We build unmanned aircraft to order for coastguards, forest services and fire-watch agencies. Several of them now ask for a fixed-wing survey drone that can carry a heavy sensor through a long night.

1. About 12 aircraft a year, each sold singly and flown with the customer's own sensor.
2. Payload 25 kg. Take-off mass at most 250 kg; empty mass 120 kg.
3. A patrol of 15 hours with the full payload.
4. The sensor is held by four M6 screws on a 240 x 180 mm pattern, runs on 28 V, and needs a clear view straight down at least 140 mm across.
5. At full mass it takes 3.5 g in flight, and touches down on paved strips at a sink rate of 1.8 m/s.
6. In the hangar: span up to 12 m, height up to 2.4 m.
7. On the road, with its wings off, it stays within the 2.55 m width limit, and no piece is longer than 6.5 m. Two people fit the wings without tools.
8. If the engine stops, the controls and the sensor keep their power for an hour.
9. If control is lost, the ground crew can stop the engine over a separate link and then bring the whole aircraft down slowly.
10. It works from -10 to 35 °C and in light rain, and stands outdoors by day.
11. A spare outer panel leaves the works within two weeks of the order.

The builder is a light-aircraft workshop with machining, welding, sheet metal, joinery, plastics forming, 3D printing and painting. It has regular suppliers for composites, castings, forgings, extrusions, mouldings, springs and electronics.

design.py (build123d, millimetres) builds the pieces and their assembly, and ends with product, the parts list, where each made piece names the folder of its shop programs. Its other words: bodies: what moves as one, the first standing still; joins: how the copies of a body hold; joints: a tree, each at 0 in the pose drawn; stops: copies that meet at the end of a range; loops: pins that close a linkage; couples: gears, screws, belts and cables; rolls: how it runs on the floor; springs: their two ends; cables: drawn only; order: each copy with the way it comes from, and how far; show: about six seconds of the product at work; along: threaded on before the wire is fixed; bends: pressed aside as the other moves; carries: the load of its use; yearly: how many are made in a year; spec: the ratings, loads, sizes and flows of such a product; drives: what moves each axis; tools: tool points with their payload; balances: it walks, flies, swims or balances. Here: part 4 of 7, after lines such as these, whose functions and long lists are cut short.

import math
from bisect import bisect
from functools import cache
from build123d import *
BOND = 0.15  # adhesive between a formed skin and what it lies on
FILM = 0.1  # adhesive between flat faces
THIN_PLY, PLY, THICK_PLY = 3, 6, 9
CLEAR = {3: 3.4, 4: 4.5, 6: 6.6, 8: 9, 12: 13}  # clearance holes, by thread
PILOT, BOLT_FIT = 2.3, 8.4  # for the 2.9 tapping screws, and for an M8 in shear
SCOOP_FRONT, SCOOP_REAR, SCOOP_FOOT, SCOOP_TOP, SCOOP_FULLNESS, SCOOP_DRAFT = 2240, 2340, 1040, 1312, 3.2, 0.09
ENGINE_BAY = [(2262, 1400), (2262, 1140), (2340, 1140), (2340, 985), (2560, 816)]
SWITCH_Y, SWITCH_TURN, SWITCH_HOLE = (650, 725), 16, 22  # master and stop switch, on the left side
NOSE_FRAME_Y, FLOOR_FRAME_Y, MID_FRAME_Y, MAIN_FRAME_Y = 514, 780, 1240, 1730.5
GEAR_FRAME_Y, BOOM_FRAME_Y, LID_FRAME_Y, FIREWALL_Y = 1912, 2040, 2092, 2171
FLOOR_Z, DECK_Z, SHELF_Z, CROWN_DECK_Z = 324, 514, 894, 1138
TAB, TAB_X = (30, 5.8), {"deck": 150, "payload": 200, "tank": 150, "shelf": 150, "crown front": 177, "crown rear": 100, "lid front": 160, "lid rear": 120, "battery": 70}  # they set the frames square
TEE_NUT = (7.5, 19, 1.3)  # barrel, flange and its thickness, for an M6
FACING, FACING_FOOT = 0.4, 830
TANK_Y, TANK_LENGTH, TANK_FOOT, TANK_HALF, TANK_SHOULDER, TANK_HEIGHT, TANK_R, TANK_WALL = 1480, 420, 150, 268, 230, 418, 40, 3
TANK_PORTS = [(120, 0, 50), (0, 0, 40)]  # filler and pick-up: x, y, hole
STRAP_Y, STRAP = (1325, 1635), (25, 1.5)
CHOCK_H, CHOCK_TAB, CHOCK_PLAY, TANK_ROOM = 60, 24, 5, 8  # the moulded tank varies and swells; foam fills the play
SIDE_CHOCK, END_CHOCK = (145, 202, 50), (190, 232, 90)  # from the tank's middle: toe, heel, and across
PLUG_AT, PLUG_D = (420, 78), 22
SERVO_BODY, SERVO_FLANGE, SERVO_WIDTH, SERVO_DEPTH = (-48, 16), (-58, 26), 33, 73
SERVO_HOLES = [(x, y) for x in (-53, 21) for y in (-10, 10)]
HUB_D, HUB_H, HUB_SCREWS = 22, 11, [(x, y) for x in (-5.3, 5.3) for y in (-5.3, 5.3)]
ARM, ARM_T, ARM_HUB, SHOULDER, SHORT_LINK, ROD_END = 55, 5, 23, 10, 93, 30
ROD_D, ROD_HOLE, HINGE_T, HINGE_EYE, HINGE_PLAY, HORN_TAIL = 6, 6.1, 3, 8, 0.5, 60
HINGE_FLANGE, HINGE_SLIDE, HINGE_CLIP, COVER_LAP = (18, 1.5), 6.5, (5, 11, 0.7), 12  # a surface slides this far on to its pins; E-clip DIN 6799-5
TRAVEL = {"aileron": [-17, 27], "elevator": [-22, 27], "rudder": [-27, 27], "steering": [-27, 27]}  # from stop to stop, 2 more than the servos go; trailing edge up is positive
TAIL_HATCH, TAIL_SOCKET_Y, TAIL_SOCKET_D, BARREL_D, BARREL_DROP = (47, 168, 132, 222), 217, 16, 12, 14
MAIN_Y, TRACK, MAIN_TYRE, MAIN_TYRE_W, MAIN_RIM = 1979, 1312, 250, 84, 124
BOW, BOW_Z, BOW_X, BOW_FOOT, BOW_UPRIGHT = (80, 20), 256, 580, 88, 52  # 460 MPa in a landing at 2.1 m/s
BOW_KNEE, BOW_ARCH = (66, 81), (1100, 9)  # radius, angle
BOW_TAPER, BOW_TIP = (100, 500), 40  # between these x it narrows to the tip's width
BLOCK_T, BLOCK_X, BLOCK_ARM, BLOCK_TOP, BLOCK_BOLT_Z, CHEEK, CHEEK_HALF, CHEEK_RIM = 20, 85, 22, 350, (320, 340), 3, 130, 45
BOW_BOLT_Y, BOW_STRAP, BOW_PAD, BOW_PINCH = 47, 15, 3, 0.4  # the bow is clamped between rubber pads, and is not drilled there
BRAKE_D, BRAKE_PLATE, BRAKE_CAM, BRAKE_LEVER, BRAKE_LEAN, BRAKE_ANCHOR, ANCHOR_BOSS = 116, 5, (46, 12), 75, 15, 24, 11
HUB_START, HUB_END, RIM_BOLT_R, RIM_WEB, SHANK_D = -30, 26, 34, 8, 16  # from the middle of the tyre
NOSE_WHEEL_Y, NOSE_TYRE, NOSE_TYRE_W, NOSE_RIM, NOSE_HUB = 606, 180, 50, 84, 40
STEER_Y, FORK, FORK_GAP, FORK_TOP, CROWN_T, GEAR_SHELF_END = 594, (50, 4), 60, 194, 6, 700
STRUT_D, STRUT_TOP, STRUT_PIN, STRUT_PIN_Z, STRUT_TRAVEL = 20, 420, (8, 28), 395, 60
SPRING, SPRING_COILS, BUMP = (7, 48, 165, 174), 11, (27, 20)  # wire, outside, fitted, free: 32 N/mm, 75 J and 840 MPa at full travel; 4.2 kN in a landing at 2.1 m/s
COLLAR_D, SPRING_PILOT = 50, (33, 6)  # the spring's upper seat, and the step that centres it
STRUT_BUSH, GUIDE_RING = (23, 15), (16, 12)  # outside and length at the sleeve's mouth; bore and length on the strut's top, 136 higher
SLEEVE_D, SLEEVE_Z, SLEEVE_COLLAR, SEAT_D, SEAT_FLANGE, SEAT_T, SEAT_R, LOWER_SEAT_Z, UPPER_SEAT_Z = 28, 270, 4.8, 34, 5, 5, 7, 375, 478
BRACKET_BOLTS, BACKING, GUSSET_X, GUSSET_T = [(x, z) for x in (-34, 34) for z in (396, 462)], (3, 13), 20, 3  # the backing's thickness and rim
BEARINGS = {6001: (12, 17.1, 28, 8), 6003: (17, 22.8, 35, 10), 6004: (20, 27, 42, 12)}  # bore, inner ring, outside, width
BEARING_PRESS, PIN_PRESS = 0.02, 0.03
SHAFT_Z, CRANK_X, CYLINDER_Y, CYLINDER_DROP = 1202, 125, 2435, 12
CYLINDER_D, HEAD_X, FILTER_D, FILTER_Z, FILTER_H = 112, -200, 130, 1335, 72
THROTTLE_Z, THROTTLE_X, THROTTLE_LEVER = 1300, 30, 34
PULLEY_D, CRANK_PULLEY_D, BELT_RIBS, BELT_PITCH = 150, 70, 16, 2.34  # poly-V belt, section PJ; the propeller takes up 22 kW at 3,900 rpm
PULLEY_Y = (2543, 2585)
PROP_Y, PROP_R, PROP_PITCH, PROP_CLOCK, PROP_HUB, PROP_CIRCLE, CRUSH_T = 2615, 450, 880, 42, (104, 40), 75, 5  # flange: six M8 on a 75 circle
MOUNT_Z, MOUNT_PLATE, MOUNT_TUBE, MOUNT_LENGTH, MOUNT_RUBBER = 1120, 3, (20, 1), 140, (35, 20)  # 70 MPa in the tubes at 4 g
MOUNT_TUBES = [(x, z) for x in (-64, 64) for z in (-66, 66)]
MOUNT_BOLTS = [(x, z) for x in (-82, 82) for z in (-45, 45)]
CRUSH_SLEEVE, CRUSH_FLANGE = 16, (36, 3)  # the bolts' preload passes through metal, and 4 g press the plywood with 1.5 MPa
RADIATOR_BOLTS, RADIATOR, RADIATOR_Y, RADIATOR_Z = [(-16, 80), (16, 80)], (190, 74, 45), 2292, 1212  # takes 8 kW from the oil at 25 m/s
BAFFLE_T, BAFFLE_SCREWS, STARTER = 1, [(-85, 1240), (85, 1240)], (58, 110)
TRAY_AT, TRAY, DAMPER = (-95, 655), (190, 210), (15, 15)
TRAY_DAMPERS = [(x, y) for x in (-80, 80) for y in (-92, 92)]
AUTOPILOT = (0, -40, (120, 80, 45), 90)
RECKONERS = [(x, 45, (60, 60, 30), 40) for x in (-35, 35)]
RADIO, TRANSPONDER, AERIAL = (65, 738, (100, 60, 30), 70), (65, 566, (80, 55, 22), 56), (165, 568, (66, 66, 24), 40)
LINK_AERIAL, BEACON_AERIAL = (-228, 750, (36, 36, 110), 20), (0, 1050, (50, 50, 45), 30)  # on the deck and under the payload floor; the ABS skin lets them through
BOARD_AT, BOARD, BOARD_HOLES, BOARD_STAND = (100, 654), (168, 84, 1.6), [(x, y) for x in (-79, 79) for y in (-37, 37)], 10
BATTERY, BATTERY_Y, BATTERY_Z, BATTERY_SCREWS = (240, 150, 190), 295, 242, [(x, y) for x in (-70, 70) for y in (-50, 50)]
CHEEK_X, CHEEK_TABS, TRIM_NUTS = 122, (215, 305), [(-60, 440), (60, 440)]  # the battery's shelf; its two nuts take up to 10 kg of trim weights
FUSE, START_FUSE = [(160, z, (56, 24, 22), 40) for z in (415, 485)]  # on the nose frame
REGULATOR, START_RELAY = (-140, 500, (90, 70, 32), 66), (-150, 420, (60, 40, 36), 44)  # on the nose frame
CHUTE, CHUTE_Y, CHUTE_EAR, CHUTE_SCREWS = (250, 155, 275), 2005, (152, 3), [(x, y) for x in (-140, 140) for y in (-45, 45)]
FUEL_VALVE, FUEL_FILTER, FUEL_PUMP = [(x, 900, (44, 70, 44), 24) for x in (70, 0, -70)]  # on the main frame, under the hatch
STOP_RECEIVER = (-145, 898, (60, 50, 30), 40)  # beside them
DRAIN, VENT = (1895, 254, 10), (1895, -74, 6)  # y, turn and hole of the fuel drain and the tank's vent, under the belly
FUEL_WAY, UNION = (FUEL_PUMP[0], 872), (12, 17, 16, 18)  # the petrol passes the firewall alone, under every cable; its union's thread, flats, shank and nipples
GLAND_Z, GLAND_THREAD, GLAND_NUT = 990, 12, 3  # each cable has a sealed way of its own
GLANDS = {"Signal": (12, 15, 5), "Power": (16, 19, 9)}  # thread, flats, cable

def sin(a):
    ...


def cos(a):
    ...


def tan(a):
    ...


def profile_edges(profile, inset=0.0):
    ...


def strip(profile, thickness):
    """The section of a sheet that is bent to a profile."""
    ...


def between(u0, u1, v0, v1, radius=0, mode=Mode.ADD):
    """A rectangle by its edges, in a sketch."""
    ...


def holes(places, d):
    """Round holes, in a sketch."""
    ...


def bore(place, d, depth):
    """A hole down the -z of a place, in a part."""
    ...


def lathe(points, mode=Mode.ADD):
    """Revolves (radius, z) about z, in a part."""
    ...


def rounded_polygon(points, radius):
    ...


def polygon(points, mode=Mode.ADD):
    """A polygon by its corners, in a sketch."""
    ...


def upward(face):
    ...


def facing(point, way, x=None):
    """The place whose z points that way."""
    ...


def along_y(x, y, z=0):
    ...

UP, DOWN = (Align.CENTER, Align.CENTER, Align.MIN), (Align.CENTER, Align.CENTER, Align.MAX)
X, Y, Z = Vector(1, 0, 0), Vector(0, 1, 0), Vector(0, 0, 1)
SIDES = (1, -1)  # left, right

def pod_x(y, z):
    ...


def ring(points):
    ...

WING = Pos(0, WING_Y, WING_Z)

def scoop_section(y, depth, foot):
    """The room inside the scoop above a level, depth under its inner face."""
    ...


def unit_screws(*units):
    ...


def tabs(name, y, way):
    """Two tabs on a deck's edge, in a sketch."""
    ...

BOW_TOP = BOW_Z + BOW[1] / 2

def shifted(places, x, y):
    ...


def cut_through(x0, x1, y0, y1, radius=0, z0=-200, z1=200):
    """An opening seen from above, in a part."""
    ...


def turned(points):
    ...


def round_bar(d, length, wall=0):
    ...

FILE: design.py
# ---------------------------------------------------------------- main gear

def bow_steps():
    """From one foot to the other."""
    (knee, bend), (arch, lean) = BOW_KNEE, BOW_ARCH
    leg = (BOW_Z - BOW_FOOT - BOW_UPRIGHT - knee * sin(bend) - arch * (1 - cos(lean))) / sin(lean)
    top = 2 * (BOW_X - knee * (1 - cos(bend)) - leg * cos(lean) - arch * sin(lean))
    return [BOW_UPRIGHT, BOW_KNEE, leg, BOW_ARCH, top, BOW_ARCH, leg, BOW_KNEE, BOW_UPRIGHT]


AXLE_Z = MAIN_TYRE / 2
BOW_BOLTS = [(side * BLOCK_X, MAIN_Y + way * BOW_BOLT_Y) for side in SIDES for way in SIDES]
BOW_HOLES = [(facing((side * (BOW_X + BOW[1] / 2), 0, AXLE_Z - drop), X * side), d) for side in SIDES for drop, d in ((0, SHANK_D + 0.25), (BRAKE_ANCHOR, CLEAR[6]))]


def bow_width(x):
    start, end = BOW_TAPER
    return BOW[0] - (BOW[0] - BOW_TIP) * min(max((x - start) / (end - start), 0), 1)


def make_gear_bow():
    """The 7075 is bent annealed, and heat-treated to T6 after; its steps leave that out"""
    width, thickness = BOW
    steps = [(step[0] + thickness / 2, step[1]) if isinstance(step, tuple) else step for step in bow_steps()]
    with BuildPart() as bow:
        extrude(Plane.XZ * strip(((BOW_X + thickness / 2, BOW_FOOT), 90, steps), thickness), width / 2, both=True)
        with BuildSketch():
            for way in SIDES:
                for side in SIDES:
                    polygon([(side * x, way * bow_width(x) / 2) for x in (*BOW_TAPER, TRACK / 2)] + [(side * TRACK / 2, way * width)])
        extrude(amount=BOW_TOP + 1, mode=Mode.SUBTRACT)
        for place, d in BOW_HOLES:
            bore(place, d, thickness)
    return bow.part


BLOCK_Z, STRAP_Z, BLOCK_END = BOW_TOP + BOW_PAD - BOW_PINCH, BOW_TOP - BOW[1] - BOW_PAD + BOW_PINCH, BOOM_FRAME_Y - CHEEK - MAIN_Y
BLOCK_TAPS = [(facing((end * BOW_BOLT_Y, BLOCK_Z, BLOCK_T / 2), -Y), 8, 23) for end in SIDES]
BLOCK_TAPS += [(facing((end * BLOCK_END, z, BLOCK_T / 2), X * end), 8, BLOCK_ARM) for end in SIDES for z in BLOCK_BOLT_Z]


@cache
def make_gear_block():
    """A U between the two cheeks, on two screws at each end: 18 kN when one wheel lands first"""
    with BuildPart() as block:
        with BuildSketch():
            between(-BLOCK_END, BLOCK_END, BLOCK_Z, BLOCK_TOP)
            between(BLOCK_ARM - BLOCK_END, BLOCK_END - BLOCK_ARM, BLOCK_Z + BLOCK_ARM, 2 * BLOCK_TOP, 12, Mode.SUBTRACT)
        extrude(amount=BLOCK_T)
        for hole in BLOCK_TAPS:
            bore(*hole)
    return block.part


STRAP_HOLES = [Pos(0, end * BOW_BOLT_Y, BOW_STRAP / 2) for end in SIDES]


@cache
def make_bow_strap():
    with BuildPart() as strap:
        Box(BLOCK_T, 2 * BLOCK_END, BOW_STRAP)
        for place in STRAP_HOLES:
            bore(place, BOLT_FIT, BOW_STRAP)
    return strap.part


BOW_SPACER = (13, round(BLOCK_Z - STRAP_Z, 1), 2)


@cache
def make_bow_spacer():
    """Sets the pads' squeeze, and locates the bow fore and aft."""
    return round_bar(*BOW_SPACER)


@cache
def make_bow_pad():
    """Lets the bow rock in its clamp as it bends."""
    with BuildPart() as pad:
        Box(BLOCK_T, BOW[0], BOW_PAD, align=UP)
    return pad.part


# Wheels are drawn about their axles, with z pointing outward from the middle of the tyre.
BRAKE_FACE = BOW_X + BOW[1] / 2 - TRACK / 2
BOW_FACE = BRAKE_FACE - BOW[1]
COLLAR_FACE = BRAKE_FACE + BRAKE_PLATE
AXLE_SECTION = [(0, BOW_FACE - 23), (SHANK_D / 2 - 1, BOW_FACE - 23), (SHANK_D / 2, BOW_FACE - 22), (SHANK_D / 2, COLLAR_FACE), (SHANK_D, COLLAR_FACE), (SHANK_D, COLLAR_FACE + 6),
                (11, COLLAR_FACE + 14), (11, HUB_START), (8.5, HUB_START), (8.5, HUB_END - 0.7), (8, HUB_END - 0.2), (6, HUB_END - 0.2), (6, HUB_END + 18), (5, HUB_END + 19), (0, HUB_END + 19)]
AXLE_THREAD_ENDS, AXLE_RELIEF = (HUB_END + 1.5, BOW_FACE + 3), (4.7, HUB_END - 0.2, HUB_END + 2.8)


@cache
def make_stub_axle():
    radius, start, end = AXLE_RELIEF
    with BuildPart() as axle:
        lathe(AXLE_SECTION)
        lathe([(radius, start), (7, start), (7, end), (radius, end)], Mode.SUBTRACT)
    return axle.part


def tyre(d, width, rim, bead, grooves):
    """Bought; drawn solid."""
    r, half, seat = d / 2, width / 2, rim / 2 - 10
    with BuildPart() as rubber:
        with BuildSketch(Plane.XZ):
            with BuildLine():
                Polyline((rim / 2, -bead), (seat, -bead), (seat, bead), (rim / 2, bead))
                Spline((rim / 2, bead), (0.72 * r, half), (0.92 * r, 0.78 * half), (r, 0), (0.92 * r, -0.78 * half), (0.72 * r, -half), (rim / 2, -bead))
            make_face()
            for z in grooves:
                between(r - 3 - z * z / half / 4, r + 1, z - 1.2, z + 1.2, mode=Mode.SUBTRACT)
        revolve(axis=Axis.Z)
    return rubber.part


@cache
def make_main_tyre():
    return tyre(MAIN_TYRE, MAIN_TYRE_W, MAIN_RIM, 30, (-21, -7, 7, 21))


def make_nose_tyre():
    return tyre(NOSE_TYRE, NOSE_TYRE_W, NOSE_RIM, 17, (-12, -4, 4, 12))


def rim_section(rim, bead, disc, hub, start, end, bearing):
    _, _, outside, width = BEARINGS[bearing]
    flange, seat, fit, stop, web = rim / 2, rim / 2 - 10, (outside - BEARING_PRESS) / 2, outside / 2 - 2, RIM_WEB / 2
    return [(fit, start), (hub, start), (hub, disc - web), (seat - 3, disc - web), (seat - 3, -bead - 3), (flange, -bead - 3), (flange, -bead), (seat, -bead),
            (seat, bead), (flange, bead), (flange, bead + 3), (seat - 3, bead + 3), (seat - 3, disc + web), (hub, disc + web), (hub, end), (fit, end),
            (fit, end - width), (stop, end - width), (stop, start + width), (fit, start + width)]


RIM_DISC = 9
RIM_BOLTS = [Pos(RIM_BOLT_R * cos(a), RIM_BOLT_R * sin(a), RIM_DISC + RIM_WEB / 2) for a in range(0, 360, 72)]


@cache
def make_main_rim():
    with BuildPart() as rim:
        lathe(rim_section(MAIN_RIM, 30, RIM_DISC, 22, HUB_START, HUB_END, 6003))
        lathe([(BRAKE_D / 2 - 3, BRAKE_FACE + BRAKE_PLATE + 1), (BRAKE_D / 2, BRAKE_FACE + BRAKE_PLATE + 1), (BRAKE_D / 2, -33), (BRAKE_D / 2 - 3, -33)])
        for place in RIM_BOLTS:
            bore(place, 6, RIM_WEB)
    return rim.part


def make_nose_rim():
    return turned(rim_section(NOSE_RIM, 17, 0, 18, -NOSE_HUB / 2, NOSE_HUB / 2, 6001))


def brake_anchor(side, z=BRAKE_FACE):
    return facing((0, -side * BRAKE_ANCHOR, z), -Z)


def brake(side):
    """Back plate and shoes."""
    with BuildPart() as back:
        lathe([(SHANK_D / 2 + 0.1, BRAKE_FACE), (BRAKE_D / 2 + 2, BRAKE_FACE), (BRAKE_D / 2 + 2, BRAKE_FACE + BRAKE_PLATE), (BRAKE_D / 2 - 3.6, BRAKE_FACE + BRAKE_PLATE),
               (BRAKE_D / 2 - 3.6, -38), (38, -38), (38, BRAKE_FACE + BRAKE_PLATE), (SHANK_D / 2 + 0.1, BRAKE_FACE + BRAKE_PLATE)])
        with Locations(brake_anchor(side)):
            Cylinder(6, ANCHOR_BOSS, align=DOWN)
        bore(facing((BRAKE_CAM[0], side * BRAKE_CAM[1], BRAKE_FACE), -Z), 10.1, 20)
        bore(brake_anchor(side), 6, ANCHOR_BOSS)
    return back.part


def make_left_brake():
    return brake(1)


def make_right_brake():
    return brake(-1)


def cable_lever(length, shaft_d, shaft):
    """A bought lever along x, under z = 0, with its spindle."""
    with BuildPart() as lever:
        with BuildSketch(Plane.XY.offset(-6)):
            Circle(8)
            with Locations((length / 2, 0)):
                SlotCenterToCenter(length, 11)
        extrude(amount=5)
        with Locations((0, 0, -1)):
            Cylinder(shaft_d / 2, shaft + 1, align=UP)
    return lever.part


@cache
def make_brake_lever():
    return cable_lever(BRAKE_LEVER, 10, 19.5)


# ---------------------------------------------------------------- nose gear, but for the wheel

NOSE_AXLE_Z = NOSE_TYRE / 2
CROWN_Z = FORK_TOP + CROWN_T
COLLAR_Z, SLEEVE_TOP = CROWN_Z + SPRING[2], UPPER_SEAT_Z + HUB_H
BRACKET_Y = NOSE_FRAME_Y + THICK_PLY


@cache
def make_fork_leg():
    """About the axle, with x aft."""
    rear, top = 13, CROWN_Z - NOSE_AXLE_Z
    with BuildPart() as leg:
        with BuildSketch():
            Circle(rear)
            polygon([(rear, 0), (rear, top), (rear - FORK[0], top), (rear - FORK[0], 80), (-rear, 0)])
            holes([(0, 0)], CLEAR[6])
        extrude(amount=FORK[1])
    return leg.part


def make_fork_crown():
    with BuildPart() as crown:
        with BuildSketch():
            Rectangle(FORK_GAP, FORK[0])
            holes([(0, 0)], STRUT_D - 3.8)
        extrude(amount=CROWN_T)
    return crown.part


STRUT_H, STRUT_R = STRUT_TOP - CROWN_Z, STRUT_D / 2 - 0.03
STRUT_SECTION = [(STRUT_D / 2 - 2, -CROWN_T), (STRUT_D / 2 - 2, 0), (STRUT_R, 0), (STRUT_R, STRUT_H - GUIDE_RING[1]), (GUIDE_RING[0] / 2, STRUT_H - GUIDE_RING[1]),
                 (GUIDE_RING[0] / 2, STRUT_H - 0.5), (GUIDE_RING[0] / 2 - 0.5, STRUT_H), (0, STRUT_H), (0, -CROWN_T)]
STRUT_EYE = facing((STRUT_D / 2, 0, STRUT_PIN_Z - CROWN_Z), X)


def make_nose_strut():
    with BuildPart() as strut:
        lathe(STRUT_SECTION)
        bore(STRUT_EYE, STRUT_PIN[0] - PIN_PRESS, STRUT_D)
    return strut.part


GUIDE_RING_SIZES = (GUIDE_RING[0] - 0.1, STRUT_BUSH[0] - 0.1, GUIDE_RING[1])


def make_guide_ring():
    return tubular(*GUIDE_RING_SIZES)


def make_strut_bush():
    return tubular(STRUT_D, STRUT_BUSH[0] + 0.04, STRUT_BUSH[1])


def make_bump_stop():
    return tubular(2 * STRUT_R, *BUMP)


def make_nose_spring():
    wire, outside, fitted, _ = SPRING
    return round_bar(outside, fitted, wire)


SLEEVE_H, SLEEVE_BORE, SLEEVE_R, COLLAR = SLEEVE_TOP - SLEEVE_Z, STRUT_TOP + STRUT_TRAVEL + 1 - SLEEVE_Z, SLEEVE_D / 2 - 0.05, COLLAR_Z - SLEEVE_Z

SLEEVE_SECTION = [(STRUT_BUSH[0] / 2, 0), (SLEEVE_R, 0), (SLEEVE_R, COLLAR - SPRING_PILOT[1] - 3), (SPRING_PILOT[0] / 2, COLLAR - SPRING_PILOT[1]), (SPRING_PILOT[0] / 2, COLLAR),
                  (COLLAR_D / 2, COLLAR), (COLLAR_D / 2, COLLAR + SLEEVE_COLLAR), (SLEEVE_R, COLLAR + SLEEVE_COLLAR),
                  (SLEEVE_R, SLEEVE_H - 0.5), (SLEEVE_R - 0.5, SLEEVE_H), (0, SLEEVE_H), (0, SLEEVE_BORE), (STRUT_BUSH[0] / 2, SLEEVE_BORE)]
SLEEVE_SLOT = (STRUT_PIN_Z - SLEEVE_Z, STRUT_TRAVEL, STRUT_PIN[0] + 0.05)


def make_steering_sleeve():
    start, travel, width = SLEEVE_SLOT
    with BuildPart() as sleeve:
        lathe(SLEEVE_SECTION)
        with BuildSketch(Plane.YZ):
            with Locations((0, start + travel / 2)):
                SlotCenterToCenter(travel, width, 90)
        extrude(amount=SLEEVE_D, both=True, mode=Mode.SUBTRACT)
        for x, y in HUB_SCREWS:
            bore(Pos(x, y, SLEEVE_H), 3, SLEEVE_H - SLEEVE_BORE)
    return sleeve.part


SEAT_SECTION = [(SLEEVE_D / 2, -SEAT_FLANGE), (20, -SEAT_FLANGE), (20, 0), (SEAT_D / 2, 0), (SEAT_D / 2, SEAT_T - 0.5), (SEAT_D / 2 - 0.5, SEAT_T), (SLEEVE_D / 2, SEAT_T)]


@cache
def make_steering_bush():
    """Bonded in its loose seat with the sleeve through it, so that the two lie in line."""
    return turned(SEAT_SECTION)


def bracket_profile():
    """In y and z from the nose frame: the upper flange, the web, the lower flange."""
    radius = SEAT_R + SEAT_T
    flange = STEER_Y + 32 - BRACKET_Y - radius
    return (radius + flange, UPPER_SEAT_Z + SEAT_T), 180, [flange, (radius, 90), UPPER_SEAT_Z + SEAT_T - LOWER_SEAT_Z - 2 * radius, (radius, 90), flange]


STEERING_SERVO = facing((SHORT_LINK, STEER_Y, UPPER_SEAT_Z), Z, -X)
STOP_REACH = 30  # along the steering arm, whose edge meets an M8's head there at each end of the travel
STEERING_STOPS = [(Pos(0, STEER_Y) * Rot(0, 0, 90 + angle) * Pos(STOP_REACH, math.copysign(ARM_HUB / 2 - (ARM_HUB / 2 - 8) * STOP_REACH / ARM + 6.52, angle))).position for angle in TRAVEL["steering"]]


def make_steering_bracket():
    with BuildPart() as bracket:
        extrude(Plane.YZ.offset(-45) * strip(bracket_profile(), SEAT_T), SHORT_LINK + 110, dir=X)
        with BuildSketch(Plane.XZ):
            polygon([(45, 200), (45, BRACKET_BOLTS[0][1] + 14), (SHORT_LINK + 65, UPPER_SEAT_Z - 20), (200, 200)])
            with Locations(*BRACKET_BOLTS):
                Circle(CLEAR[6] / 2)
        extrude(amount=-200, mode=Mode.SUBTRACT)
        bore(Pos(0, STEER_Y - BRACKET_Y, 500), SEAT_D + 2 * BOND, 300)
        cut_through(45, SHORT_LINK + 50, 22, 46, 10, UPPER_SEAT_Z, DECK_Z)
        for stop in STEERING_STOPS:
            bore(Pos(stop.X, stop.Y - BRACKET_Y, UPPER_SEAT_Z + SEAT_T), BOLT_FIT, SEAT_T)
        servo = Pos(0, -BRACKET_Y, SEAT_T) * STEERING_SERVO
        bore(servo, HUB_D + 2, SEAT_T)
        for x, y in SERVO_HOLES:
            bore(servo * Pos(x, y), CLEAR[4], SEAT_T)
    return bracket.part


@cache
def make_bracket_gusset():
    """Welded between the bracket's flanges on each side of the sleeve. Its foot reaches past the lower bush, so that a landing doesn't bend the flange."""
    front, toe, foot, top, corner = BRACKET_Y + SEAT_T, STEER_Y + SEAT_D / 2 + 10, LOWER_SEAT_Z + SEAT_T + FILM, UPPER_SEAT_Z - FILM, SEAT_R + 1
    with BuildPart() as gusset:
        with BuildSketch():
            polygon([(front, foot + corner), (front + corner, foot), (toe, foot), (toe, foot + corner), (STEER_Y - 10, top), (front + corner, top), (front, top - corner)])
            holes([((front + STEER_Y) / 2, (foot + top) / 2)], 36)
        extrude(amount=GUSSET_T)
    return gusset.part


def make_bracket_backing():
    """Ahead of the nose frame; spreads the pull of the bracket's bolts over the plywood."""
    (thickness, rim), (left, foot), (right, top) = BACKING, BRACKET_BOLTS[0], BRACKET_BOLTS[-1]
    with BuildPart() as backing:
        with BuildSketch():
            between(left - rim, right + rim, foot - rim, top + rim, rim)
            between(left + rim, right - rim, foot + rim, top - rim, 8, Mode.SUBTRACT)
            holes(BRACKET_BOLTS, CLEAR[6])
        extrude(amount=thickness)
    return backing.part


AXLE_TAP, AXLE_END = 15, FORK_GAP / 2 - 0.1  # a little short, so that its screws clamp the spacers and the inner rings
NOSE_AXLE_SECTION = [(3, -AXLE_END), (5.5, -AXLE_END), (5.99, 0.5 - AXLE_END), (5.99, AXLE_END - 0.5), (5.5, AXLE_END), (3, AXLE_END),
                     (3, AXLE_END - AXLE_TAP), (0, AXLE_END - AXLE_TAP), (0, AXLE_TAP - AXLE_END), (3, AXLE_TAP - AXLE_END)]
SPACER_SECTION = [(6.05, 0), (8.25, 0), (8.25, (FORK_GAP - NOSE_HUB) / 2), (6.05, (FORK_GAP - NOSE_HUB) / 2)]


def make_nose_axle():
    return turned(NOSE_AXLE_SECTION)


@cache
def make_axle_spacer():
    return turned(SPACER_SECTION)


def distance_tube(bearing, hub):
    """Bore, outside and length of the tube between a hub's two inner rings."""
    bore_d, ring_d, _, width = BEARINGS[bearing]
    return bore_d + 0.25, math.floor(ring_d), hub - 2 * width


NOSE_TUBE, MAIN_TUBE, PULLEY_TUBE = distance_tube(6001, NOSE_HUB), distance_tube(6003, HUB_END - HUB_START), distance_tube(6004, PULLEY_Y[1] - PULLEY_Y[0])


def make_nose_distance_tube():
    return tubular(*NOSE_TUBE)


@cache
def make_main_distance_tube():
    return tubular(*MAIN_TUBE)


def make_pulley_distance_tube():
    return tubular(*PULLEY_TUBE)


# ---------------------------------------------------------------- servos and their linkages

@cache
def make_servo_case():
    with BuildPart() as case:
        for (front, rear), depth in ((SERVO_FLANGE, 8), (SERVO_BODY, SERVO_DEPTH)):
            with BuildSketch():
                between(front, rear, -SERVO_WIDTH / 2, SERVO_WIDTH / 2, 3)
            extrude(amount=-depth)
        bore(Pos(), 16.1, 12)
        for x, y in SERVO_HOLES:
            bore(Pos(x, y), 4, 8)
    return case.part


@cache
def make_servo_output():
    with BuildPart() as output:
        lathe([(0, -11.9), (8, -11.9), (8, 0.1), (HUB_D / 2, 0.1), (HUB_D / 2, HUB_H), (ROD_D / 2, HUB_H), (ROD_D / 2, HUB_H + 4), (0, HUB_H + 4)])
        for x, y in HUB_SCREWS:
            bore(Pos(x, y, HUB_H), 3, 8)
    return output.part


def control_arm(hub, tail=0):
    with BuildPart() as arm:
        with BuildSketch():
            Circle(hub / 2)
            with Locations((ARM, 0)):
                Circle(8)
            polygon([(0, -ARM_HUB / 2), (ARM, -8), (ARM, 8), (0, ARM_HUB / 2)])
            if tail:
                polygon([(hub / 2, 0), (7, tail), (-7, tail), (-hub / 2, 0)])
            else:
                holes(HUB_SCREWS, CLEAR[3])
            holes([(0, 0)], ROD_HOLE)
            holes([(ARM, 0)], 5)
        extrude(amount=ARM_T)
    return arm.part


@cache
def make_control_arm():
    """On a servo's hub, or bonded into an aileron as its horn."""
    return control_arm(ARM_HUB)


def make_elevator_horn():
    """Its tail is bonded along a rib."""
    return control_arm(ARM_HUB, HORN_TAIL)


def make_steering_arm():
    return control_arm(40)


ADJUSTER_LENGTH = 32


@cache
def make_cable_adjuster():
    """Stops a Bowden cable's sheath, and sets its slack."""
    with BuildPart() as adjuster:
        with BuildSketch():
            RegularPolygon(5, 6, major_radius=False)
        extrude(amount=6)
        Cylinder(4, ADJUSTER_LENGTH, align=DOWN)
        bore(Pos(0, 0, 6), 5.4, ADJUSTER_LENGTH + 6)
    return adjuster.part


@cache
def make_rod_end():
    with BuildPart() as end:
        Cylinder(10, 9)
        with Locations(facing((8, 0, 0), X)):
            Cylinder(4.5, ROD_END - 8, align=UP)
        bore(Pos(0, 0, 5), 6, 10)
        bore(facing((ROD_END, 0, 0), X), 6, 16)
    return end.part


# ---------------------------------------------------------------- engine mount

MOUNT_Y = FIREWALL_Y + PLY + FILM + FACING
MOUNT_END = MOUNT_Y + 2 * MOUNT_PLATE + MOUNT_LENGTH
ENGINE_FACE = MOUNT_END + MOUNT_RUBBER[1]


@cache
def make_mount_plate():
    with BuildPart() as mount:
        with BuildSketch():
            add(upward(rounded_polygon([(x * i, z * k) for i, k in ((1, 1), (-1, 1), (-1, -1), (1, -1)) for x, z in ((100, 58), (58, 90))[::i * k]], 12)))
            RectangleRounded(126, 112, 32, mode=Mode.SUBTRACT)
            holes(MOUNT_BOLTS, CLEAR[8])
            holes(MOUNT_TUBES, 10)
            holes(RADIATOR_BOLTS, CLEAR[6])
        extrude(amount=MOUNT_PLATE)
    return mount.part


@cache
def make_mount_tube():
    return round_bar(MOUNT_TUBE[0], MOUNT_LENGTH, MOUNT_TUBE[1])


SLEEVE_REACH = PLY + 2 * FILM
CRUSH_SECTION = [(BOLT_FIT / 2, -CRUSH_FLANGE[1]), (CRUSH_FLANGE[0] / 2, -CRUSH_FLANGE[1]), (CRUSH_FLANGE[0] / 2, 0), (CRUSH_SLEEVE / 2, 0), (CRUSH_SLEEVE / 2, SLEEVE_REACH - 0.3),
                 (CRUSH_SLEEVE / 2 - 0.3, SLEEVE_REACH), (BOLT_FIT / 2, SLEEVE_REACH)]


@cache
def make_crush_sleeve():
    """Bonded into the firewall from the front; its end bears on the facing, so that an engine bolt is tightened on metal."""
    return turned(CRUSH_SECTION)


@cache
def make_rubber_mount():
    d, height = MOUNT_RUBBER
    return turned([(4, 0), (d / 2, 0), (d / 2, height), (4, height), (4, height + 10), (0, height + 10), (0, 10), (4, 10)])


# ---------------------------------------------------------------- engine, drawn about the propeller's shaft, at the cylinder

ENGINE = Pos(0, CYLINDER_Y, SHAFT_Z)
CYLINDER = facing((0, 0, -CYLINDER_DROP), -X, Y)
ENGINE_FEET = [(x, ENGINE_FACE - CYLINDER_Y, MOUNT_Z - SHAFT_Z + z) for x, z in MOUNT_BOLTS]
PULLEY_FRONT, PULLEY_W = PULLEY_Y[0] - CYLINDER_Y, PULLEY_Y[1] - PULLEY_Y[0]
COVER_T, COVER_BOLTS = 16, [(x, y) for x in (-30, 30) for y in (-30, 30)]
INTAKE_Z = CYLINDER_D / 2 - CYLINDER_DROP + 14
EXHAUST_PORT = (-36, 0, -CYLINDER_D / 2 - CYLINDER_DROP - 6)


def make_engine():
    """Crankcase, finned cylinder and head, with the feet in front and the belt's plate behind.

    The propeller's stub shaft is an eccentric that tensions the belt; it is drawn as part of the plate
    """
    face = ENGINE_FACE - CYLINDER_Y
    with BuildPart() as engine:
        with Locations(along_y(CRANK_X, -50)):
            Cylinder(72, 140, align=UP)
        fillet(engine.edges().filter_by(GeomType.CIRCLE), 12)
        with Locations(CYLINDER):
            with Locations((0, 0, -70)):
                Cylinder(CYLINDER_D / 2 - 12, 70 - HEAD_X - COVER_T, align=UP)
            with Locations(*[(0, 0, z) for z in range(-40, 110, 10)]):
                Cylinder(CYLINDER_D / 2 + 4, 3, align=UP)
            with Locations((0, 0, 112)):
                Cylinder(CYLINDER_D / 2, -HEAD_X - COVER_T - 112, align=UP)
        with BuildSketch(Plane.XZ.offset(-face)):
            between(-100, 100, MOUNT_Z - SHAFT_Z - 62, MOUNT_Z - SHAFT_Z + 62, 17)
            between(-58, 58, MOUNT_Z - SHAFT_Z - 80, MOUNT_Z - SHAFT_Z + 20, 20, Mode.SUBTRACT)
        extrude(amount=-10)
        with Locations((35, face + 10, -42)):
            Box(50, 60, 30, align=(Align.CENTER, Align.MIN, Align.CENTER))
        with BuildSketch(Plane.XZ.offset(-80)):
            with Locations((CRANK_X / 2, 0)):
                SlotCenterToCenter(CRANK_X, 84)
        extrude(amount=86 - PULLEY_FRONT)
        with Locations(along_y(0, PULLEY_FRONT - 6)):
            Cylinder(13, 6, align=UP)
            Cylinder(10, 6 + PULLEY_W - 0.2, align=UP)
        with Locations((0, 0, -CYLINDER_DROP)):
            Cylinder(24, INTAKE_Z + CYLINDER_DROP, align=UP)
        with Locations(EXHAUST_PORT):
            Cylinder(22, 30, align=UP)
        bore(along_y(CRANK_X, PULLEY_FRONT), 25.1, 120)
        bore(along_y(0, PULLEY_FRONT + PULLEY_W), 8, 24)
        for foot in ENGINE_FEET:
            bore(facing(foot, -Y), 8, 10)
        for x, y in COVER_BOLTS:
            bore(CYLINDER * Pos(x, y, -HEAD_X - COVER_T), 6, 14)
    return engine.part


def make_head_cover():
    with BuildPart() as cover:
        Cylinder(CYLINDER_D / 2 - 3, COVER_T - 4, align=UP)
        fillet(cover.edges().sort_by(Axis.Z)[-1], 4)
        with BuildSketch(Plane.XY.offset(COVER_T - 4)):
            with GridLocations(0, 10, 1, 5):
                SlotOverall(76, 4)
        extrude(amount=4)
        for x, y in COVER_BOLTS:
            bore(Pos(x, y, COVER_T), CLEAR[6], COVER_T)
            bore(Pos(x, y, COVER_T), 12, COVER_T - 8)
    return cover.part


def make_carburettor():
    height, spindle = FILTER_Z - SHAFT_Z - INTAKE_Z, THROTTLE_Z - SHAFT_Z - INTAKE_Z
    with BuildPart() as carburettor:
        Cylinder(24, height, align=UP)
        with Locations((0, 0, spindle)):
            Box(2 * THROTTLE_X, 60, 40)
        fillet(carburettor.edges().filter_by(Axis.Z).filter_by(lambda edge: edge.length == 40), 6)
        with Locations(facing((0, -28, spindle), -Y)):
            Cylinder(19, 20, align=UP)
        bore(facing((THROTTLE_X, 0, spindle), X), 8.1, 40)
    return carburettor.part


def make_throttle_lever():
    return cable_lever(THROTTLE_LEVER, 8, 39.5)


def make_air_filter():
    r = FILTER_D / 2
    with BuildPart() as air_filter:
        lathe([(0, 0), (r - 4, 0), (r, 4), (r, 11), (r - 3, 11), (r - 3, FILTER_H - 13), (r, FILTER_H - 13), (r, FILTER_H - 4), (r - 4, FILTER_H), (0, FILTER_H)])
        with BuildSketch(Plane.XY.offset(11)):
            with PolarLocations(r - 3, 48):
                Rectangle(4.5, 4.5, 45)
        extrude(amount=FILTER_H - 24, mode=Mode.SUBTRACT)
    return air_filter.part


def make_starter():
    """On the crankcase's outer side, drawn about the crankshaft"""
    d, length = STARTER
    with BuildPart() as starter:
        with BuildSketch():
            with Locations((74 + d / 2, 0)):
                Circle(d / 2)
            between(60, 100, -18, 18)
            holes([(0, 0)], 144)
        extrude(amount=length)
    return starter.part


def make_generator():
    return turned([(0, 0), (50, 0), (50, 25), (45, 30), (0, 30)])


def make_exhaust():
    """Header and silencer, from the port."""
    with BuildPart() as exhaust:
        with BuildLine() as path:
            FilletPolyline((0, 0, 0), (0, 0, -76), (60, 0, -76), radius=40)
        with BuildSketch():
            Circle(17)
        sweep(path=path.line)
        with Locations(facing((50, 0, -76), X)):
            Cylinder(38, 190, align=UP)
        with Locations(along_y(215, 0, -76)):
            Cylinder(12, 70, align=UP)
        bore(along_y(215, 70, -76), 21, 30)
    return exhaust.part


def make_radiator():
    """Its foot is screwed to the front of the mount's rear plate; the core is drawn as slots."""
    (width, height, depth), plate_face = RADIATOR, MOUNT_END - MOUNT_PLATE
    with BuildPart() as radiator:
        with BuildSketch(Plane.XZ.offset(-plate_face)):
            between(-26, 26, MOUNT_Z + RADIATOR_BOLTS[0][1] - 8, RADIATOR_Z)
            holes(shifted(RADIATOR_BOLTS, 0, MOUNT_Z), 6)
        extrude(amount=12)
        with BuildSketch(Plane.XZ.offset(-RADIATOR_Y)):
            between(-width / 2, width / 2, RADIATOR_Z, RADIATOR_Z + height, 22)
            with Locations((0, RADIATOR_Z + height / 2)):
                with GridLocations(0, 8, 1, 8):
                    Rectangle(width - 38, 6, mode=Mode.SUBTRACT)
        extrude(amount=-depth)
        for x, z in BAFFLE_SCREWS:
            bore(facing((x, RADIATOR_Y, z), -Y), 4, 10)
    return radiator.part


def baffle_profile():
    """In y and z: the floor from the firewall aft, and the wall before the radiator."""
    radius, start = 3 * BAFFLE_T, MOUNT_Y + 2
    return (start, RADIATOR_Z - BAFFLE_T), 0, [RADIATOR_Y - start - radius, (radius, 90), SCOOP_TOP - RADIATOR_Z]


def make_baffle():
    """Leaves the scoop's air no way but through the radiator"""
    (width, height, _), crown_end = RADIATOR, ENGINE_BAY[0][0] + 2
    room, half = scoop_section(RADIATOR_Y, 2, RADIATOR_Z + 4), pod_x(crown_end, RADIATOR_Z) - 6
    with BuildPart() as baffle:
        extrude(Plane.YZ * strip(baffle_profile(), BAFFLE_T), room.bounding_box().max.X, both=True)
        with BuildSketch(Plane.XZ):
            between(-200, 200, room.bounding_box().min.Y, 1400)
            add(room, mode=Mode.SUBTRACT)
            between(19 - width / 2, width / 2 - 19, RADIATOR_Z + 6, RADIATOR_Z + height - 6, 3)
            with Locations(*BAFFLE_SCREWS):
                Circle(CLEAR[4] / 2)
        extrude(amount=-2 * RADIATOR_Y, mode=Mode.SUBTRACT)
        for side in SIDES:
            cut_through(*sorted((side * half, side * 200)), 0, crown_end, z0=0, z1=1400)
    return baffle.part


BELT_W, BELT_T = BELT_RIBS * BELT_PITCH, 3.5


def make_crankshaft():
    r = CRANK_PULLEY_D / 2
    return turned([(0, -119.9), (12.5, -119.9), (12.5, 0), (r + 3, 0), (r + 3, 1.5), (r, 1.5), (r, PULLEY_W - 1.5), (r + 3, PULLEY_W - 1.5), (r + 3, PULLEY_W), (0, PULLEY_W)])


PROP_BOLTS = [(PROP_CIRCLE / 2 * cos(a), PROP_CIRCLE / 2 * sin(a)) for a in range(0, 360, 60)]


def make_pulley():
    _, _, outside, width = BEARINGS[6004]
    r, seat = PULLEY_D / 2, (outside - BEARING_PRESS) / 2
    with BuildPart() as pulley:
        lathe([(seat, 0), (48, 0), (48, 24), (r - 6, 24), (r - 6, 0), (r, 0), (r, PULLEY_W), (seat, PULLEY_W), (seat, PULLEY_W - width), (seat - 2, PULLEY_W - width), (seat - 2, width), (seat, width)])
        for x, y in PROP_BOLTS:
            bore(Pos(x, y, PULLEY_W), 8, 26)
    return pulley.part


def make_belt():
    lean = math.degrees(math.asin((PULLEY_D - CRANK_PULLEY_D) / 2 / CRANK_X))
    large, small, run = PULLEY_D / 2 + BELT_T, CRANK_PULLEY_D / 2 + BELT_T, CRANK_X * cos(lean)
    loop = (large * sin(lean), large * cos(lean)), 180 - lean, [(large, 180 + 2 * lean), run, (small, 180 - 2 * lean), run]
    with BuildPart() as belt:
        with BuildSketch():
            add(upward(Face(Wire(profile_edges(loop)))))
            add(Face(Wire(profile_edges(loop, BELT_T))), mode=Mode.SUBTRACT)
        extrude(amount=BELT_W)
    return belt.part


PROP_SPACER = PROP_Y - PROP_HUB[1] // 2 - PULLEY_Y[1]


def hub_plate(thickness, opening):
    with BuildPart() as disc:
        with BuildSketch():
            Circle(PROP_HUB[0] / 2 - 3)
            holes([(0, 0)], opening)
            holes(PROP_BOLTS, CLEAR[8])
        extrude(amount=thickness)
    return disc.part


def make_propeller_spacer():
    return hub_plate(PROP_SPACER, 46)


def make_crush_plate():
    return hub_plate(CRUSH_T, 40)


BLADE = [(40, 34, 30), (75, 40, 24), (120, 60, 15), (180, 72, 11), (250, 72, 8), (320, 63, 6), (385, 49, 4.5), (430, 33, 3), (PROP_R, 14, 1.5)]  # radius, chord, thickness


def make_propeller():
    sections = []
    for radius, chord, thickness in BLADE:
        pitch = min(math.degrees(math.atan(PROP_PITCH / (2 * math.pi * radius))), 58)
        foil = [(chord / 2 * cos(a), thickness / 2 * sin(a) * (1 + 0.4 * cos(a))) for a in range(0, 360, 30)]
        sections.append(ring([(radius, u * cos(pitch) - v * sin(pitch), -u * sin(pitch) - v * cos(pitch)) for u, v in foil]))
    blade = Solid.make_loft(sections)
    with BuildPart() as propeller:
        Cylinder(PROP_HUB[0] / 2, PROP_HUB[1])
        with PolarLocations(0, 3):
            add(blade)
        bore(Pos(0, 0, 30), 25, 60)
        for x, y in PROP_BOLTS:
            bore(Pos(x, y, 30), 8.1, 60)
    return propeller.part


# ---------------------------------------------------------------- fuel system and equipment

def tank_section(inset, below=0):
    """The corners of the tank's section, inset from its outside."""
    lean = math.degrees(math.atan2(TANK_HALF - TANK_FOOT, TANK_SHOULDER))
    foot = inset - below
    left = [(TANK_FOOT - inset / cos(lean) + foot * tan(lean), foot), (TANK_HALF - inset, TANK_SHOULDER + inset * tan(lean / 2)), (TANK_HALF - inset, TANK_HEIGHT - inset)]
    return left + [(-x, z) for x, z in left[::-1]]


def tank_body(inset):
    with BuildPart() as body:
        extrude(Plane.XZ * Face(Wire.make_polygon(tank_section(inset))), TANK_LENGTH / 2 - inset, both=True)
        fillet(body.edges(), TANK_R - inset)
    return body.part


def make_tank():
    outside, inside = tank_body(0), tank_body(TANK_WALL)
    with BuildPart() as tank:
        add(outside)
        add(inside, mode=Mode.SUBTRACT)
        for x, y, d in TANK_PORTS:
            bore(Pos(x, y, TANK_HEIGHT + 1), d, TANK_WALL + 2)
    return tank.part


@cache
def make_tank_strap():
    """Round the tank, and through the floor."""
    def loop(gap):
        face = Face(Wire.make_polygon(tank_section(-gap, THICK_PLY)))
        face = face.fillet_2d(TANK_R + gap, [v for v in face.vertices() if v.Y > 0])
        return upward(face.fillet_2d(0.5 + gap, [v for v in face.vertices() if v.Y < 0]))

    with BuildPart() as strap:
        with BuildSketch():
            add(loop(STRAP[1]))
            add(loop(0), mode=Mode.SUBTRACT)
        extrude(amount=STRAP[0] / 2, both=True)
    return strap.part


def tank_room(end, play):
    """The tank's section across (0) or along (1), play larger all round."""
    reach = TANK_LENGTH / 2 + play
    room = Face(Wire.make_polygon([(reach, -play), (reach, TANK_HEIGHT), (-reach, TANK_HEIGHT), (-reach, -play)] if end else tank_section(-play)))
    return upward(room.fillet_2d(TANK_R + play, room.vertices()))


def tank_chock(end):
    """Stands in a slot of the floor, and follows the tank's round foot."""
    toe, heel, _ = (SIDE_CHOCK, END_CHOCK)[end]
    with BuildPart() as chock:
        with BuildSketch():
            between(toe, heel, FILM, CHOCK_H)
            add(tank_room(end, CHOCK_PLAY), mode=Mode.SUBTRACT)
            between((toe + heel - CHOCK_TAB) / 2, (toe + heel + CHOCK_TAB) / 2, -THICK_PLY, FILM)
        extrude(amount=THICK_PLY)
    return chock.part


def tank_pad(end):
    toe, heel, _ = (SIDE_CHOCK, END_CHOCK)[end]
    with BuildPart() as pad:
        with BuildSketch():
            add(tank_room(end, CHOCK_PLAY - FILM))
            add(tank_room(end, 0), mode=Mode.SUBTRACT)
            between(toe, heel, 5, CHOCK_H, mode=Mode.INTERSECT)
        extrude(amount=THICK_PLY)
    return pad.part


@cache
def make_side_chock():
    return tank_chock(0)


@cache
def make_end_chock():
    return tank_chock(1)


@cache
def make_side_pad():
    return tank_pad(0)


@cache
def make_end_pad():
    return tank_pad(1)


def make_filler():
    r = TANK_PORTS[0][2] / 2
    return turned([(0, 34), (r + 5, 34), (r + 7, 32), (r + 7, 16), (r, 16), (r, 4), (r + 9, 4), (r + 9, 0), (r, 0), (r, -12), (r - 3, -12), (r - 3, 26), (0, 26)])


def make_pick_up():
    r = TANK_PORTS[1][2] / 2
    return turned([(0, 18), (12, 18), (12, 6), (r + 9, 6), (r + 9, 0), (r, 0), (r, -10), (8, -10), (8, 15 - TANK_HEIGHT), (0, 15 - TANK_HEIGHT)])


def cased(size, screws, thread):
    """A bought unit that stands on z = 0, with tapped holes underneath."""
    with BuildPart() as unit:
        with BuildSketch():
            RectangleRounded(*size[:2], 5)
        extrude(amount=size[2])
        chamfer(unit.edges().group_by(Axis.Z)[-1], 1.5)
        for x, y in screws:
            bore(facing((x, y, 0), -Z), thread, 2 * thread + 2)
    return unit.part


def own_screws(unit):
    return unit_screws((0, 0, *unit[2:]))


def small_unit(unit):
    return cased(unit[2], own_screws(unit), 4)


def make_autopilot():
    return small_unit(AUTOPILOT)


@cache
def make_reckoner():
    return small_unit(RECKONERS[0])


def make_radio():
    return small_unit(RADIO)


def make_transponder():
    return small_unit(TRANSPONDER)


def make_aerial():
    return small_unit(AERIAL)


def make_regulator():
    return small_unit(REGULATOR)


def make_fuel_valve():
    return small_unit(FUEL_VALVE)


def make_fuel_filter():
    return small_unit(FUEL_FILTER)


def make_fuel_pump():
    return small_unit(FUEL_PUMP)


def make_battery_fuse():
    return small_unit(FUSE)


def make_start_fuse():
    return small_unit(START_FUSE)


def make_start_relay():
    return small_unit(START_RELAY)


def make_stop_receiver():
    return small_unit(STOP_RECEIVER)


def make_link_aerial():
    return small_unit(LINK_AERIAL)


def make_beacon_aerial():
    return small_unit(BEACON_AERIAL)


def make_battery():
    return cased(BATTERY, BATTERY_SCREWS, 6)


def make_parachute():
    (reach, thickness), z = CHUTE_EAR, CROWN_DECK_Z - SHELF_Z
    with BuildPart() as canister:
        add(cased(CHUTE, [], 6))
        with BuildSketch(Plane.XY.offset(z)):
            RectangleRounded(2 * reach, 120, 10)
            holes(CHUTE_SCREWS, CLEAR[6])
        extrude(amount=thickness)
    return canister.part


@cache
def make_tee_nut():
    barrel, flange, thickness = TEE_NUT
    return turned([(3, thickness), (flange / 2, thickness), (flange / 2, 0), (barrel / 2, 0), (barrel / 2, -5.5), (3, -5.5)])


SHELF_FRONT, SHELF_TABS = BATTERY_Y - BATTERY[1] / 2 + 10, (BATTERY_Y, NOSE_FRAME_Y - 70)


def make_battery_shelf():
    """Holds the battery as far forward as the cone allows, with room behind it for trim weights."""
    with BuildPart() as shelf:
        with BuildSketch():
            between(FILM - CHEEK_X, CHEEK_X - FILM, SHELF_FRONT, NOSE_FRAME_Y - FILM)
            tabs("battery", NOSE_FRAME_Y - FILM, 1)
            for y in SHELF_TABS:
                between(-CHEEK_X - TAB[1], CHEEK_X + TAB[1], y - TAB[0] / 2, y + TAB[0] / 2)
            holes(shifted(BATTERY_SCREWS, 0, BATTERY_Y), CLEAR[6])
            holes(TRIM_NUTS, TEE_NUT[0] + FILM)
            between(-50, 50, BATTERY_Y - 40, BATTERY_Y + 105, 25, Mode.SUBTRACT)
            between(-38, 38, BATTERY_Y + 130, NOSE_FRAME_Y - 22, 15, Mode.SUBTRACT)
        extrude(amount=PLY)
    return shelf.part


@cache
def make_shelf_cheek():
    rear, foot, top = NOSE_FRAME_Y - FILM, CHEEK_TABS[0] - TAB[0] / 2, CHEEK_TABS[1] + TAB[0] / 2
    with BuildPart() as side:
        with BuildSketch():
            polygon([(SHELF_FRONT + 20, BATTERY_Z - PLY - 6), (rear, foot), (rear, top), (SHELF_FRONT + 20, BATTERY_Z + 12)])
            for z in CHEEK_TABS:
                between(rear - 1, rear + THICK_PLY, z - TAB[0] / 2, z + TAB[0] / 2)
            with Locations(*[(y, BATTERY_Z - PLY / 2) for y in SHELF_TABS]):
                Rectangle(TAB[0] + 2 * FILM, PLY + 2 * FILM, mode=Mode.SUBTRACT)
        extrude(amount=PLY)
    return side.part


def make_tray():
    with BuildPart() as tray:
        with BuildSketch():
            RectangleRounded(*TRAY, 12)
            holes(TRAY_DAMPERS + unit_screws(AUTOPILOT, *RECKONERS), CLEAR[4])
            between(-32, 32, -90, 28, 12, Mode.SUBTRACT)
            between(-60, 60, 62, 90, 12, Mode.SUBTRACT)
        extrude(amount=PLY)
    return tray.part


def pillar(d, height, thread):
    """Tapped at both ends."""
    r, depth = thread / 2, height / 2 - 0.5
    return turned([(r, 0), (d / 2, 0), (d / 2, height), (r, height), (r, height - depth), (0, height - depth), (0, depth), (r, depth)])


@cache
def make_damper():
    return pillar(*DAMPER, 4)


@cache
def make_board_pillar():
    return round_bar(6, BOARD_STAND, 1.5)


def make_power_board():
    with BuildPart() as board:
        with BuildSketch():
            Rectangle(*BOARD[:2])
            holes(BOARD_HOLES, 3.2)
        extrude(amount=BOARD[2])
    return board.part


@cache
def make_switch():
    r = SWITCH_HOLE / 2
    return turned([(0, 8), (7, 8), (7, 3), (r + 2, 3), (r + 3, 0), (r, 0), (r, -14), (r - 1.5, -14), (r - 1.5, -40), (0, -40)])


@cache
def make_switch_nut():
    return hex_nut(SWITCH_HOLE, 27, 4, 4)


@cache
def grommet(sizes, wall):
    inside, neck, flange = (d / 2 for d in sizes)
    return turned([(inside, 3), (flange, 3), (flange, 0), (neck, 0), (neck, -wall - 2), (inside, -wall - 2)])


@cache
def gland(kind):
    """Its hexagon seals on the firewall's facing, and its cap squeezes a ring round one cable."""
    d, flats, bore_d = GLANDS[kind]
    with BuildPart() as body:
        add(hex_nut(bore_d, flats, 3, 3))
        lathe([(bore_d / 2, -GLAND_THREAD), (d / 2, -GLAND_THREAD), (d / 2, 5), (flats / 2, 5), (flats / 2, 15), (d / 2 - 1, 18), (bore_d / 2, 18)])
    return body.part


@cache
def gland_nut(kind):
    return hex_nut(*GLANDS[kind][:2], GLAND_NUT, GLAND_NUT)


def make_fuel_union():
    """Stands on the firewall's facing; a hose is clipped on each nipple."""
    d, flats, shank_length, nipple = UNION
    with BuildPart() as union:
        add(hex_nut(d, flats, 4, 4))
        lathe([(2.25, -shank_length - nipple), (3.5, -shank_length - nipple), (3.5, -shank_length), (d / 2, -shank_length), (d / 2, 4), (3.5, 4), (3.5, 4 + nipple), (2.25, 4 + nipple)])
    return union.part


def make_drain():
    r = DRAIN[2] / 2
    return turned([(2, 34), (3, 34), (3, 16), (r + 2, 10), (r + 2, 0), (r, 0), (r, -10), (3.5, -10), (3.5, -22), (2, -22)])


def make_pitot():
    """Hangs from z = 0 under the left stub."""
    with BuildPart() as pitot:
        with BuildSketch():
            RectangleRounded(70, 18, 8)
        extrude(amount=-2)
        with BuildSketch():
            SlotOverall(18, 8, 90)
        extrude(amount=-85)
        with Locations(facing((0, 9, -85), -Y)):
            Cylinder(5, 170, align=UP)
        bore(facing((0, -161, -85), -Y), 3, 20)
    return pitot.part


@cache
def make_wing_socket():
    r = PLUG_D / 2
    return turned([(0, -22), (r - 2, -22), (r - 2, -3), (r + 3, -3), (r + 3, 0), (r, 0), (r, THIN_PLY), (7.2, THIN_PLY), (7.2, -12), (0, -12)])


@cache
def make_wing_plug():
    r = PLUG_D / 2
    return turned([(0, -24), (r - 2, -24), (r - 2, -PLY), (r, -PLY), (r, 0), (r + 3, 0), (r + 3, 1.5), (7, 1.5), (7, 18), (6, 19), (0, 19)])


@cache
def make_tail_socket():
    r = TAIL_SOCKET_D / 2
    return turned([(0, -10), (r, -10), (r, 0), (r + 4, 0), (r + 4, 2), (6, 2), (6, 12), (0, 12)])


# ---------------------------------------------------------------- standard parts

def socket_screw(section, key, top):
    with BuildPart() as screw:
        lathe(section)
        with BuildSketch(Plane.XY.offset(top)):
            RegularPolygon(key / 2, 6, major_radius=False)
        extrude(amount=-0.55 * top, mode=Mode.SUBTRACT)
    return screw.part


def shank(d, length):
    return [(0, -length), (0.4 * d, -length), (d / 2, 0.1 * d - length), (d / 2, 0)]


@cache
def cap_screw(d, length):
    """ISO 4762"""
    head, key = {3: (5.5, 2.5), 4: (7, 3), 6: (10, 5), 8: (13, 6)}[d]
    return socket_screw([*shank(d, length), (head / 2, 0), (head / 2, 0.9 * d), (head / 2 - 0.1 * d, d), (0, d)], key, d)


@cache
def button_screw(d, length):
    """ISO 7380"""
    head, key = {3: (5.7, 2), 4: (7.6, 2.5), 6: (10.5, 4)}[d]
    top = 0.55 * d
    return socket_screw([*shank(d, length), (head / 2, 0), (head / 2, 0.15 * top), (0.44 * head, 0.5 * top), (0.65 * key, top), (0, top)], key, top)


@cache
def make_shoulder_screw():
    """ISO 7379"""
    return socket_screw([(0, -SHOULDER - 9.5), (2.5, -SHOULDER - 9.5), (2.5, -SHOULDER), (2.98, -SHOULDER), (2.98, 0), (5, 0), (5, 4.5), (0, 4.5)], 3, 4.5)


def hex_nut(d, flats, height, total):
    with BuildPart() as nut:
        with BuildSketch():
            RegularPolygon(flats / 2, 6, major_radius=False)
        extrude(amount=height)
        Cylinder(0.46 * flats, total, align=UP)
        bore(Pos(0, 0, total), d, total)
    return nut.part


@cache
def lock_nut(d):
    """ISO 7040"""
    return hex_nut(d, *{6: (10, 5.2, 7), 8: (13, 6.8, 9.2), 12: (18, 10.8, 14.4), 16: (24, 14.8, 19.6)}[d])


@cache
def thin_nut(d):
    """ISO 4035"""
    return hex_nut(d, {5: 8, 6: 10, 8: 13}[d], d / 2, d / 2)


@cache
def tubular(inside, outside, height):
    return round_bar(outside, height, (outside - inside) / 2)


def inner_ring(number):
    bore_d, ring_d, _, width = BEARINGS[number]
    return tubular(bore_d, ring_d, width)


def outer_ring(number):
    _, ring_d, outside, width = BEARINGS[number]
    return tubular(ring_d + 0.4, outside, width)


@cache
def insert(d, length):
    return turned([(d / 2, 0), (d / 2 + 0.5, 0), (d / 2 + 0.5, -length), (d / 2, -length)])


@cache
def threaded_rod(length):
    return turned([*shank(6, length), (0, 0)])


@cache
def dowel(d, length):
    """ISO 2338"""
    return turned([(0, 0), (0.4 * d, 0), (d / 2, 0.1 * d), (d / 2, length - 0.1 * d), (0.4 * d, length), (0, length)])


@cache
def make_tapping_screw():
    return turned([(0, -13), (0.3, -13), (1.45, -10.7), (1.45, 0), (2.75, 0), (2.75, 1.4), (1.8, 2.4), (0, 2.4)])


@cache
def make_e_clip():
    groove, outside, thickness = HINGE_CLIP
    with BuildPart() as clip:
        with BuildSketch():
            Circle(outside / 2)
            holes([(0, 0)], groove)
            between(0, outside, -0.42 * groove, 0.42 * groove, mode=Mode.SUBTRACT)
        extrude(amount=thickness)
    return clip.part


@cache
def make_anchor_nut():
    with BuildPart() as nut:
        with BuildSketch():
            SlotOverall(18, 8, 90)
        extrude(amount=0.8)
        Cylinder(3, 5, align=UP)
        bore(Pos(0, 0, 5), 3, 5)
    return nut.part


@cache
def sunk_screw(d, length):
    """ISO 10642"""
    with BuildPart() as screw:
        lathe([*shank(d, length)[:-1], (d / 2, -0.62 * d), (1.12 * d, 0), (0, 0)])
        with BuildSketch():
            RegularPolygon(d / 3, 6, major_radius=False)
        extrude(amount=-0.4 * d, mode=Mode.SUBTRACT)
    return screw.part


# ---------------------------------------------------------------- where the copies sit; of a pair of sides, the left comes first

def rib_place(frame, x, thickness):
    return frame * Pos(x - thickness / 2, 0, 0) * Plane.YZ.location


def frame_place(y, thickness):
    return Pos(0, y + thickness, 0) * Plane.XZ.location


def wing_ribs(stations, thickness):
    return [rib_place(WING, side * x, thickness) for side in SIDES for x in stations]


def root_places(x, points, way):
    return [WING * facing((side * x, y, z), X * side * way, Y) for side in SIDES for y, z in points]


def under(places, thickness, frame=Pos()):
    """Screws that come up through a plate whose top is the frame's z = 0."""
    return [frame * facing((x, y, -thickness), -Z) for x, y in places]


def axis_of(place):
    return Plane(place).z_dir
